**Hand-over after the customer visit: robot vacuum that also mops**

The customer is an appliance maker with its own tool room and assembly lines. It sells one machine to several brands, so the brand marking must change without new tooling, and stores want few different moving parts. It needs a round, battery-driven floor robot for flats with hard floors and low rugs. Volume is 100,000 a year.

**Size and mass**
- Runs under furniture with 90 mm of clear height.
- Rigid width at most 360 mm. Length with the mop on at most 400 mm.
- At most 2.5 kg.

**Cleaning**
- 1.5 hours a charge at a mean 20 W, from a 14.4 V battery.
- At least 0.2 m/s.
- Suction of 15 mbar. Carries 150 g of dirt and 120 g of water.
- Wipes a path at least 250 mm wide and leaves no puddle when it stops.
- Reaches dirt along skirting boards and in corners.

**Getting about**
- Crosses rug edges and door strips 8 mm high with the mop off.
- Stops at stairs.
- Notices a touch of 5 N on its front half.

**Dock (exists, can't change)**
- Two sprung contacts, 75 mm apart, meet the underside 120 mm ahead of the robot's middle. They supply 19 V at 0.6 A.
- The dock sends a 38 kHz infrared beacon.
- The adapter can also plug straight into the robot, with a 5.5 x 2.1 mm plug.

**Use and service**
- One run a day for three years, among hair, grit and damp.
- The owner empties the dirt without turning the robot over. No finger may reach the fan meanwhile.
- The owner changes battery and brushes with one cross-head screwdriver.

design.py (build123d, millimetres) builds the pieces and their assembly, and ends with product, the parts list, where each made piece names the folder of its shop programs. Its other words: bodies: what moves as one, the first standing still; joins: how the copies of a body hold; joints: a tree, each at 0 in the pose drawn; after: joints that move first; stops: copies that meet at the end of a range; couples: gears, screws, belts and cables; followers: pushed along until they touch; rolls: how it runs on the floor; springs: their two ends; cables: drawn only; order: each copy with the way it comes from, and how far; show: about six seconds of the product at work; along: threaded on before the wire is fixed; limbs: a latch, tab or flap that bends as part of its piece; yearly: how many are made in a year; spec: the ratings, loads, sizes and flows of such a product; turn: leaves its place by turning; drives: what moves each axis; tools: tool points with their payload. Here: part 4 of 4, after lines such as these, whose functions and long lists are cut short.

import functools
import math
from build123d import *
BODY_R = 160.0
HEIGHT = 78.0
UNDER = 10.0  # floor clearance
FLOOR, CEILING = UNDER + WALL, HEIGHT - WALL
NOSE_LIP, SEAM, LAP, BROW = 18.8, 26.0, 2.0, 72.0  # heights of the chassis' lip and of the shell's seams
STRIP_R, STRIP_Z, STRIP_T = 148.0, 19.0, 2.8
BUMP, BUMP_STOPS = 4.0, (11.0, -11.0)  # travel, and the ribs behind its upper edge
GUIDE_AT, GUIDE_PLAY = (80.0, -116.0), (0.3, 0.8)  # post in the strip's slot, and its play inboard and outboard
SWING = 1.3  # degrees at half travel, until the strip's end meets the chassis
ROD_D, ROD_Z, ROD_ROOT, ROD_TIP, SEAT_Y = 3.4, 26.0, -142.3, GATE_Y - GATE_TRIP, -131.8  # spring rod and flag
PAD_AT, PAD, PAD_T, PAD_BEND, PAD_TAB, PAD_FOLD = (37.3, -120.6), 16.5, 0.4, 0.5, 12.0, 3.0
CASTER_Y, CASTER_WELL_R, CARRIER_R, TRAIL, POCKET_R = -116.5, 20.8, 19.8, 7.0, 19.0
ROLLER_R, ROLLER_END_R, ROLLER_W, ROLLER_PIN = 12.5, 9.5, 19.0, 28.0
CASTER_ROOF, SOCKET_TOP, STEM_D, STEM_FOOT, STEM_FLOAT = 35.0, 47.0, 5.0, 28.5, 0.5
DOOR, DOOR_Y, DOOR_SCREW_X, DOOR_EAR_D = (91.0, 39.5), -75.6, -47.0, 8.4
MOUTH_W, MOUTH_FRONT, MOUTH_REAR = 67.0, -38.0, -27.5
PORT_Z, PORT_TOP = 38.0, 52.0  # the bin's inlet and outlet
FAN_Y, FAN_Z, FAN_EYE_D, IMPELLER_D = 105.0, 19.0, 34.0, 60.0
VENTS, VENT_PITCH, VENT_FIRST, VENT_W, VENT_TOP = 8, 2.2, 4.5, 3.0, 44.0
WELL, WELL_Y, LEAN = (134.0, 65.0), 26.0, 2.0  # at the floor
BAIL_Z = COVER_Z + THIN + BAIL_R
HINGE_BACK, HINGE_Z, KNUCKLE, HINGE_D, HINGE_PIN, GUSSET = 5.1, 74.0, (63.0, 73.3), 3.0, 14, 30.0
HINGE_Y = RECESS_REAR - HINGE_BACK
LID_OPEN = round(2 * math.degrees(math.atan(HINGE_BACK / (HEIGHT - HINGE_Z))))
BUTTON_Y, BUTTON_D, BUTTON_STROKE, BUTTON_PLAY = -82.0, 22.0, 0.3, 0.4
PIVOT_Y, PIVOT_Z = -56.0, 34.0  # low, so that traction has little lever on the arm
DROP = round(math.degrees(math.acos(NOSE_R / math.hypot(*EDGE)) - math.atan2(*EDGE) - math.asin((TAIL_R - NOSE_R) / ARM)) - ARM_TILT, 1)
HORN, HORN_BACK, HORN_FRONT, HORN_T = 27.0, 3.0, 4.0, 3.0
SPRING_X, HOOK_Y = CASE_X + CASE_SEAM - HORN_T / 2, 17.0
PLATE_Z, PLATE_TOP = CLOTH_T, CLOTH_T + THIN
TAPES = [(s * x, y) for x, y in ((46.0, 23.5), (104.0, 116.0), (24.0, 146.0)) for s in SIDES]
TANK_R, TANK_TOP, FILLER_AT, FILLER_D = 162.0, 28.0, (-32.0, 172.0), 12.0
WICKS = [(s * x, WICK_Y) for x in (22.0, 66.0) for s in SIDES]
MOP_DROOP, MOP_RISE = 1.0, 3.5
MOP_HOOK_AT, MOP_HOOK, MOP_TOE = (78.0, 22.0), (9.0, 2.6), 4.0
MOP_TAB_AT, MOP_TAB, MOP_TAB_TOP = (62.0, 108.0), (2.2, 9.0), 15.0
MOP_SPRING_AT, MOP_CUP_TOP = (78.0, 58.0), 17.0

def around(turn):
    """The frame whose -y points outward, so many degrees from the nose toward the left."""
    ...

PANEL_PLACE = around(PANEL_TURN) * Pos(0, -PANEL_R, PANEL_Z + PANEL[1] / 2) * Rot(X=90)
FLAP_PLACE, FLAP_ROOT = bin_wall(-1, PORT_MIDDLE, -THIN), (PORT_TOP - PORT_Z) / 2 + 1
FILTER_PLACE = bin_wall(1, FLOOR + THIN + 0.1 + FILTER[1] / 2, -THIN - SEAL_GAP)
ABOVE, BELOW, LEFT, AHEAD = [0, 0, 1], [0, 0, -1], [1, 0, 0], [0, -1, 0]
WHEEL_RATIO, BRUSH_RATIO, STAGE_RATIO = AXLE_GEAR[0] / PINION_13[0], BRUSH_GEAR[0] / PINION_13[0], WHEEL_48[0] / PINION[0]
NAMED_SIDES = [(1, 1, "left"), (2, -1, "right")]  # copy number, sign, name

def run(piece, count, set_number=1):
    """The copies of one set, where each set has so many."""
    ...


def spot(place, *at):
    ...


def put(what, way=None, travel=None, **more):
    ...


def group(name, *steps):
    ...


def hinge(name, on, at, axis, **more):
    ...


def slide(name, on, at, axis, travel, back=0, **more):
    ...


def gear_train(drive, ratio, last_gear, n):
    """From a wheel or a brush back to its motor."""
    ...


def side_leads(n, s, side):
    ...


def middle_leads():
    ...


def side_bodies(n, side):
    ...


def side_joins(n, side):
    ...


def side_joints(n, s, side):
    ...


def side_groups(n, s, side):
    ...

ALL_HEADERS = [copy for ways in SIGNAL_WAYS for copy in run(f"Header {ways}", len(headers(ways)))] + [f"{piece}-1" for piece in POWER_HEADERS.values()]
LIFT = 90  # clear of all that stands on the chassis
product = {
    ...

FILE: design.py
    "bodies": {
        "chassis": ["Chassis-1"],
        **{body: members for n, s, side in NAMED_SIDES for body, members in side_bodies(n, side).items()},
        "caster": ["Caster carrier-1", "Caster stem-1", "Roller pin-1"],
        "roller": ["Caster roller-1"],
        "fan": ["Impeller-1"],
        "bumper": ["Bumper-1", "Bumper window-1", "Rub strip-1", "Rim strip-1"],
        "lid": ["Lid-1", "Magnet-1", *run("Lid pin", 2)],
        "bin": ["Bin-1", "Bin cover-1", "Cover gasket-1", "Inlet flap-1", "Filter frame-1", "Filter gasket-1", "Filter mesh-1", "Filter paper-1", *run("Port gasket", 2), *run("Handle pin", 2)],
        "handle": ["Bin handle-1"],
        "button": ["Button-1", "Tact plunger-1"],
        "mop": ["Mop plate-1", "Tank-1", "Tank plug-1", "Cloth-1", "Cloth band-1", "Binding-1", *run("Wick", len(WICKS)), *run("Hook tape", len(TAPES))],
    },

    "joins": [
        *[join for n, s, side in NAMED_SIDES for join in side_joins(n, side)],
        ["Label-1", "Battery door-1", "glue"], ["Battery pad-1", "Chassis-1", "glue"], ["Battery socket-1", "Chassis-1", "snap"],
        ["Duct gasket-1", "Suction duct-1", "glue"], ["Cowl gasket-1", "Fan cowl-1", "glue"], ["Magnet-1", "Lid-1", "glue"], ["Magnet-2", "Top shell-1", "glue"],
        *[join for n in (1, 2, 3) for join in ([f"Cliff holder-{n}", other, "glue"] for other in ("Chassis-1", f"Cliff window-{n}", f"Sensor board-{n}"))],
        ["Caster stem-1", "Caster carrier-1", "press"], ["Roller pin-1", "Caster carrier-1", "snap"],
        ["Rim strip-1", "Bumper-1", "weld"], ["Bumper window-1", "Bumper-1", "glue"], ["Rub strip-1", "Bumper-1", "glue"],
        ["Bin cover-1", "Bin-1", "snap"], ["Cover gasket-1", "Bin cover-1", "glue"], ["Inlet flap-1", "Bin-1", "glue"],
        *[[f"Filter {part}-1", "Filter frame-1", "glue"] for part in ("mesh", "paper", "gasket")],
        ["Main switch-1", "Switch panel-1", "snap"], ["Tact switch-1", "Button board-1", "solder"],
        *[[header, "Main board-1", "solder"] for header in ALL_HEADERS],
        ["Tank-1", "Mop plate-1", "weld"], ["Tank plug-1", "Tank-1", "press"], ["Cloth band-1", "Cloth-1", "sew"], ["Binding-1", "Cloth-1", "sew"],
        ["Mop plate-1", "Chassis-1", "snap"],  # the thumb latch, whose barb leaves the mop its float
        *[[wick, "Mop plate-1", "press"] for wick in run("Wick", len(WICKS))],
        *[join for tape in run("Hook tape", len(TAPES)) for join in ([tape, "Mop plate-1", "glue"], ["Cloth-1", tape, "sew"])],
    ],
    "joints": [
        *[joint for named in NAMED_SIDES for joint in side_joints(*named)],
        hinge("caster", "chassis", (0, CASTER_Y, CASTER_ROOF), ABOVE),
        hinge("roller", "caster", (0, CASTER_Y + TRAIL, ROLLER_R), LEFT),
        hinge("fan", "chassis", (0, FAN_Y, FAN_Z + 5), ABOVE),
        {"name": "bumper", "type": "turn-slide", "on": "chassis", "moves": "bumper", "at": [0, GUIDE_AT[1], STRIP_Z], "axis": [0, 1, 0], "about": ABOVE,
         "range": {"slide": [0, BUMP], "turn": [-SWING, SWING]}, "after": {"bumper.slide": BUMP / 2}},
        slide("mop", "chassis", (0, MOP_TAB_AT[1], UNDER), ABOVE, MOP_RISE, MOP_DROOP, lifted=True),  # its slots are short and loose, so it also tilts to follow the floor
        hinge("lid", "chassis", (0, HINGE_Y, HINGE_Z), [-1, 0, 0], range=[0, LID_OPEN], holds_by="hand"),  # magnets hold it shut, and open it leans on its stop
        slide("bin", "chassis", (0, WELL_Y, FLOOR), ABOVE, 70, comes_out=True, holds_by="hand", after={"lid": LID_OPEN}),  # its gaskets' friction holds it
        hinge("handle", "bin", (0, WELL_Y, BAIL_Z), [-1, 0, 0], range=[0, 180], after={"lid": LID_OPEN}),
        slide("button", "chassis", (0, BUTTON_Y, HEIGHT), BELOW, BUTTON_STROKE, holds_by=["Tact plunger-1", "Tact switch-1"]),
    ],
    "stops": [
        *[stop for n, s, side in NAMED_SIDES for stop in (
            {"joint": f"{side} arm", "at": 0, "between": [f"Gearcase cover-{n}", f"{side.capitalize()} hood-1"]},
            {"joint": f"{side} arm", "at": DROP, "between": [f"{side.capitalize()} gearcase-1", "Chassis-1"]})],
        *[{"joint": "bumper.slide", "at": at, "between": ["Rim strip-1", "Chassis-1"]} for at in (0, BUMP)],
        *[{"joint": "mop", "at": at, "between": ["Mop plate-1", "Chassis-1"]} for at in (-MOP_DROOP, MOP_RISE)],
        *[{"joint": "lid", "at": at, "between": ["Lid-1", "Top shell-1"]} for at in (0, LID_OPEN)],
        *[{"joint": "handle", "at": at, "between": ["Bin handle-1", "Bin cover-1"]} for at in (0, 180)],
        {"joint": "bin", "at": 0, "between": ["Bin-1", "Chassis-1"]},
        {"joint": "button", "at": BUTTON_STROKE, "between": ["Tact plunger-1", "Tact switch-1"]},
    ],
    "couples": [couple for n, s, side in NAMED_SIDES for couple in (
        *gear_train(f"{side} wheel", WHEEL_RATIO, f"Axle gear-{n}", n), *gear_train(f"{side} brush", BRUSH_RATIO, f"Brush gear-{n}", n + 2))],
    "limbs": [{"name": "flap", "of": "Inlet flap-1", "box": [[-MOUTH_W, -12, -1], [MOUTH_W, FLAP_ROOT, 1]], "at": spot(FLAP_PLACE, 0, FLAP_ROOT, 0), "axis": LEFT, "range": [0, 70]}],
    "followers": [{"joint": f"{side} drop switch", "between": [f"Drop plunger-{n}", f"{side.capitalize()} gearcase-1"], "toward": -1} for n, s, side in NAMED_SIDES],
    "springs": [spring for n, s, side in NAMED_SIDES for spring in (
        {"copy": f"Arm spring-{n}", "from": [f"{side} arm", [s * SPRING_X, PIVOT_Y + HORN_BACK, PIVOT_Z + HORN]], "to": ["chassis", [s * SPRING_X, HOOK_Y, PIVOT_Z + HORN]]},
        {"copy": f"Bumper spring-{n}", "from": ["bumper", [s * PAD_AT[0], ROD_ROOT, ROD_Z]], "to": ["chassis", [s * PAD_AT[0], SEAT_Y, ROD_Z]]},
        {"copy": f"Mop spring-{n}", "from": ["mop", [s * MOP_SPRING_AT[0], MOP_SPRING_AT[1], PLATE_TOP]], "to": ["chassis", [s * MOP_SPRING_AT[0], MOP_SPRING_AT[1], MOP_CUP_TOP]]})],
    "rolls": {"along": AHEAD, "wheels": [["left wheel", "Tyre-1"], ["right wheel", "Tyre-2"], ["roller", "Caster roller-1"]]},
    # Wheel: 2.5 mN m at 4800 rpm, 64 : 1 at 73%. Brush: 1.2 mN m at 6400 rpm, 49 : 1. The bridges limit the wheels' peak; the brushes' is their stall.
    # The controller ramps the wheels at 0.5 m/s2, which takes about a fifth of the caster's load.
    "drives": [
        *[drive for n, s, side in NAMED_SIDES for drive in (
            {"joint": f"{side} wheel", "by": [f"Wheel motor-{n}", f"Wheel rotor-{n}"], "rated": 0.11, "peak": 0.4, "speed": 450},
            {"joint": f"{side} brush", "by": [f"Brush motor-{n}", f"Brush rotor-{n}"], "rated": 0.04, "peak": 0.15, "speed": 780})],
        {"joint": "fan", "by": ["Blower-1", "Impeller-1"], "rated": 0.005, "peak": 0.012, "speed": 90000},
    ],
    "tools": [{"on": "Bin-1", "at": [0, WELL_Y, PORT_Z], "payload_kg": 0.15}, {"on": "Tank-1", "at": [0, FILLER_AT[1], TANK_TOP / 2], "payload_kg": 0.12}],
    # Rails
    #   Pack, 14.4 V, 2.5 A at most: its plug in the bay, battery lead, 3 A fuse, panel lead, rocker; the rocker cuts the pack off.
    #   Charge, 19 V: pad leads or panel lead, a diode each, and a MAX1873T that holds 0.6 A and 16.8 V on the pack's rail by itself. So it starts
    #     the logic and wakes a pack whose protection has cut off; the controller stops it when the pack is full, or by its thermistor.
    #   Logic, 3.3 V 0.4 A: step-down converter on the pack's rail; controller, sensors, sounder, and a Wi-Fi module that the controller enables.
    # Loads
    #   Wheel motors, 0.25 A, limited to 0.6 A: a DRV8870 bridge each; the wheel leads also carry their Hall encoders and drop switches.
    #   Brush motors, 0.12 A, 0.5 A peak: a low-side transistor with a diode and a shunt each; the controller cuts one that draws 0.3 A for a second; brush leads.
    #   Blower, 0.85 A: its own driver, switched by a low-side transistor, with an open-collector tacho line and its pull-up; fan lead.
    #   Cliff sensors, eyes and light gates: one transistor pulses their lamps, each through 100 ohms, and each has an input; cliff, eye and gate leads.
    #   Beacon receivers, 38 kHz: one in each eye, with an input each; eye leads.
    #   Drop switches and the button: an input each; wheel and button leads.
    # Eye and button leads have a loop, so that the top shell lifts clear before they are unplugged.
    # Soldered ends pass through their boards or tags and have a bead of hot melt as relief, which is not drawn
    "cables": [*[cable for named in NAMED_SIDES for cable in side_leads(*named)], *middle_leads()],
    "order": [
        *[step for named in NAMED_SIDES for step in side_groups(*named)],
        group("roller", put("Caster roller-1"), put("Roller pin-1", LEFT, 30)),
        group("caster", put("Caster carrier-1"), put("@roller", BELOW, 26)),
        group("bumper", put("Bumper-1"), put("Rim strip-1", ABOVE, 60), put("Bumper window-1", ABOVE, 26), put("Rub strip-1", AHEAD, 20), put(run("Bumper spring", 2), [0, 1, 0], 24)),
        *[group(f"cliff sensor {n}", put(f"Cliff holder-{n}"), put(f"Cliff window-{n}", BELOW, 5), put(f"Sensor board-{n}", ABOVE, 12)) for n in (1, 2, 3)],
        group("blower", put(["Blower-1", "Impeller-1"]), put(run("Grommet", 3), ABOVE, 20)),
        group("panel", put("Switch panel-1"), put(["Main switch-1", "Jack-1"], list(PANEL_PLACE.z_axis.direction), 22), put("Jack nut-1", list(-PANEL_PLACE.z_axis.direction), 16)),
        group("main board", put("Main board-1"), put(ALL_HEADERS, ABOVE, 8)),
        group("button board", put("Button board-1"), put(["Tact switch-1", "Tact plunger-1"], ABOVE, 8)),
        group("filter", put("Filter frame-1"), *[put(part, list(FILTER_PLACE.z_axis.direction), 16) for part in ("Filter mesh-1", "Filter paper-1", "Filter gasket-1")]),
        group("bin cover", put("Bin cover-1"), put("Cover gasket-1", BELOW, 18), put("Bin handle-1", ABOVE, 10), put("Handle pin-1", LEFT, 18), put("Handle pin-2", [-1, 0, 0], 18)),
        group("bin", put("Bin-1"), put("Port gasket-1", [0, 1, 0], 8), put("Port gasket-2", AHEAD, 8), put("Inlet flap-1", path=[[0, 8, 0], [0, 0, 40]]),
              put("@filter", list(FILTER_PLACE.y_axis.direction), 60), put("@bin cover", ABOVE, 18)),
        group("duct", put("Suction duct-1"), put("Duct gasket-1", [0, 1, 0], 8)),
        group("cowl", put("Fan cowl-1"), put("Cowl gasket-1", AHEAD, 8)),
        group("lid", put("Lid-1"), put("Magnet-1", BELOW, 8)),
        group("top", put("Top shell-1"), put("Magnet-2", ABOVE, 10), put("Button-1", BELOW, 60), put("@button board", BELOW, 60), put(run("Button screw", 2), BELOW, 60),
              put(run("Eye board", 3), BELOW, 60), put(run("Eye shade", 3), BELOW, 60), put(run("Eye screw", 3), BELOW, 60), put("@bin", ABOVE, 70), put("@lid", ABOVE, 14),
              put("Lid pin-1", path=[[18, 0, 0], [0, 0, -60]]), put("Lid pin-2", path=[[-18, 0, 0], [0, 0, -60]])),
        group("door", put("Battery door-1"), put("Label-1", BELOW, 5)),
        group("nozzle", put("Nozzle plate-1"), put("Blade-1", ABOVE, 16)),
        group("mop", put("Mop plate-1"), put("Tank-1", ABOVE, 36), put(run("Wick", len(WICKS)), BELOW, 10), put("Tank plug-1", ABOVE, 10), put(run("Mop spring", 2), ABOVE, 10),
              put(run("Hook tape", len(TAPES)), BELOW, 5), put("Cloth-1", BELOW, 5), put("Cloth band-1", BELOW, 5), put("Binding-1", BELOW, 5)),
        put("Chassis-1"), put(run("Charging pad", 2), BELOW, 12), put("@caster", BELOW, 32), put("Caster stem-1", ABOVE, 36),
        put("@bumper", ABOVE, LIFT), put(run("Guide screw", 2), ABOVE, LIFT),
        put(run("Light gate", 2), path=[[0, 5, 0], [0, 0, LIFT]]), put(run("Gate screw", 2), ABOVE, LIFT),
        *[put(f"@cliff sensor {n}", ABOVE, LIFT) for n in (1, 2, 3)],
        # Each arm is laid in its saddles and shut in by its hood; only then is its spring hooked on.
        *[put(f"@{side} {unit}", ABOVE, LIFT) for unit in ("brush drive", "arm", "hood") for n, s, side in NAMED_SIDES],
        put(run("Gearbox screw", 4), ABOVE, LIFT), put(run("Hood screw", 6), ABOVE, LIFT), put(run("Arm spring", 2), ABOVE, LIFT),
        put("@duct", ABOVE, LIFT), put(run("Duct screw", 2), ABOVE, LIFT),
        put("@blower", ABOVE, LIFT), put(run("Blower screw", 3), ABOVE, LIFT), put("@cowl", ABOVE, LIFT), put(run("Cowl screw", 2), ABOVE, LIFT),
        put("@panel", ABOVE, LIFT), put("Battery socket-1", ABOVE, LIFT), put("@main board", ABOVE, LIFT), put(run("Board screw", 4), ABOVE, LIFT),
        put("@top", ABOVE, LIFT), put(run("Shell screw", 6), BELOW, 72),
        put("Battery pad-1", BELOW, 52), put("Battery-1", BELOW, 52),
        put("@door", turn={"at": [DOOR[0] / 2, DOOR_Y, FLOOR], "axis": [0, 1, 0], "angle": -20}, path=[[-3, 0, -1.2], [0, 0, -20]]), put("Door screw-1", BELOW, 22),
        put("@nozzle", BELOW, 16), put(run("Nozzle screw", 3), BELOW, 22),
        put(run("Felt ring", 2), BELOW, 14), put("@left brush", BELOW, 14), put("@right brush", BELOW, 14), put(run("Brush washer", 2), BELOW, 8), put(run("Brush screw", 2), BELOW, 16),
        put("@mop", turn={"at": [0, MOP_HOOK_AT[1], UNDER], "axis": LEFT, "angle": -12}, path=[[0, MOP_TOE, 0], [0, 0, -30]]),
    ],
    "show": [
        {"move": {"button": BUTTON_STROKE}, "seconds": 0.2},
        {"move": {"button": 0, "roll": 300, "left brush": -900, "right brush": 900, "fan": 3600}, "seconds": 2.4, "steady": True},
        {"move": {"roll": 304, "bumper.slide": BUMP, "left brush": -1000, "right brush": 1000, "fan": 4000}, "seconds": 0.3},
        {"move": {"roll": 180, "bumper.slide": 0, "caster": 180, "left brush": -1440, "right brush": 1440, "fan": 5760}, "seconds": 1.2},
        {"move": {"lid": LID_OPEN}, "seconds": 0.8},
        {"move": {"handle": 90}, "seconds": 0.4},
        {"move": {"bin": 70}, "seconds": 0.9},
    ],
    "spec": {
        "size": [None, None, HEIGHT], "grams": 2200,
        "volts": 14.4, "watts": 20, "run_hours": 1.5,
        "flows": [{"of": "air", "bar": 0.015, "in": [0, (MOUTH_FRONT + MOUTH_REAR) / 2, FLOOR], "out": spot(around(180 + VENT_FIRST), 0, 1.5 - BODY_R, (SEAM + VENT_TOP) / 2), "open": {"flap": 70}}],
    },
}
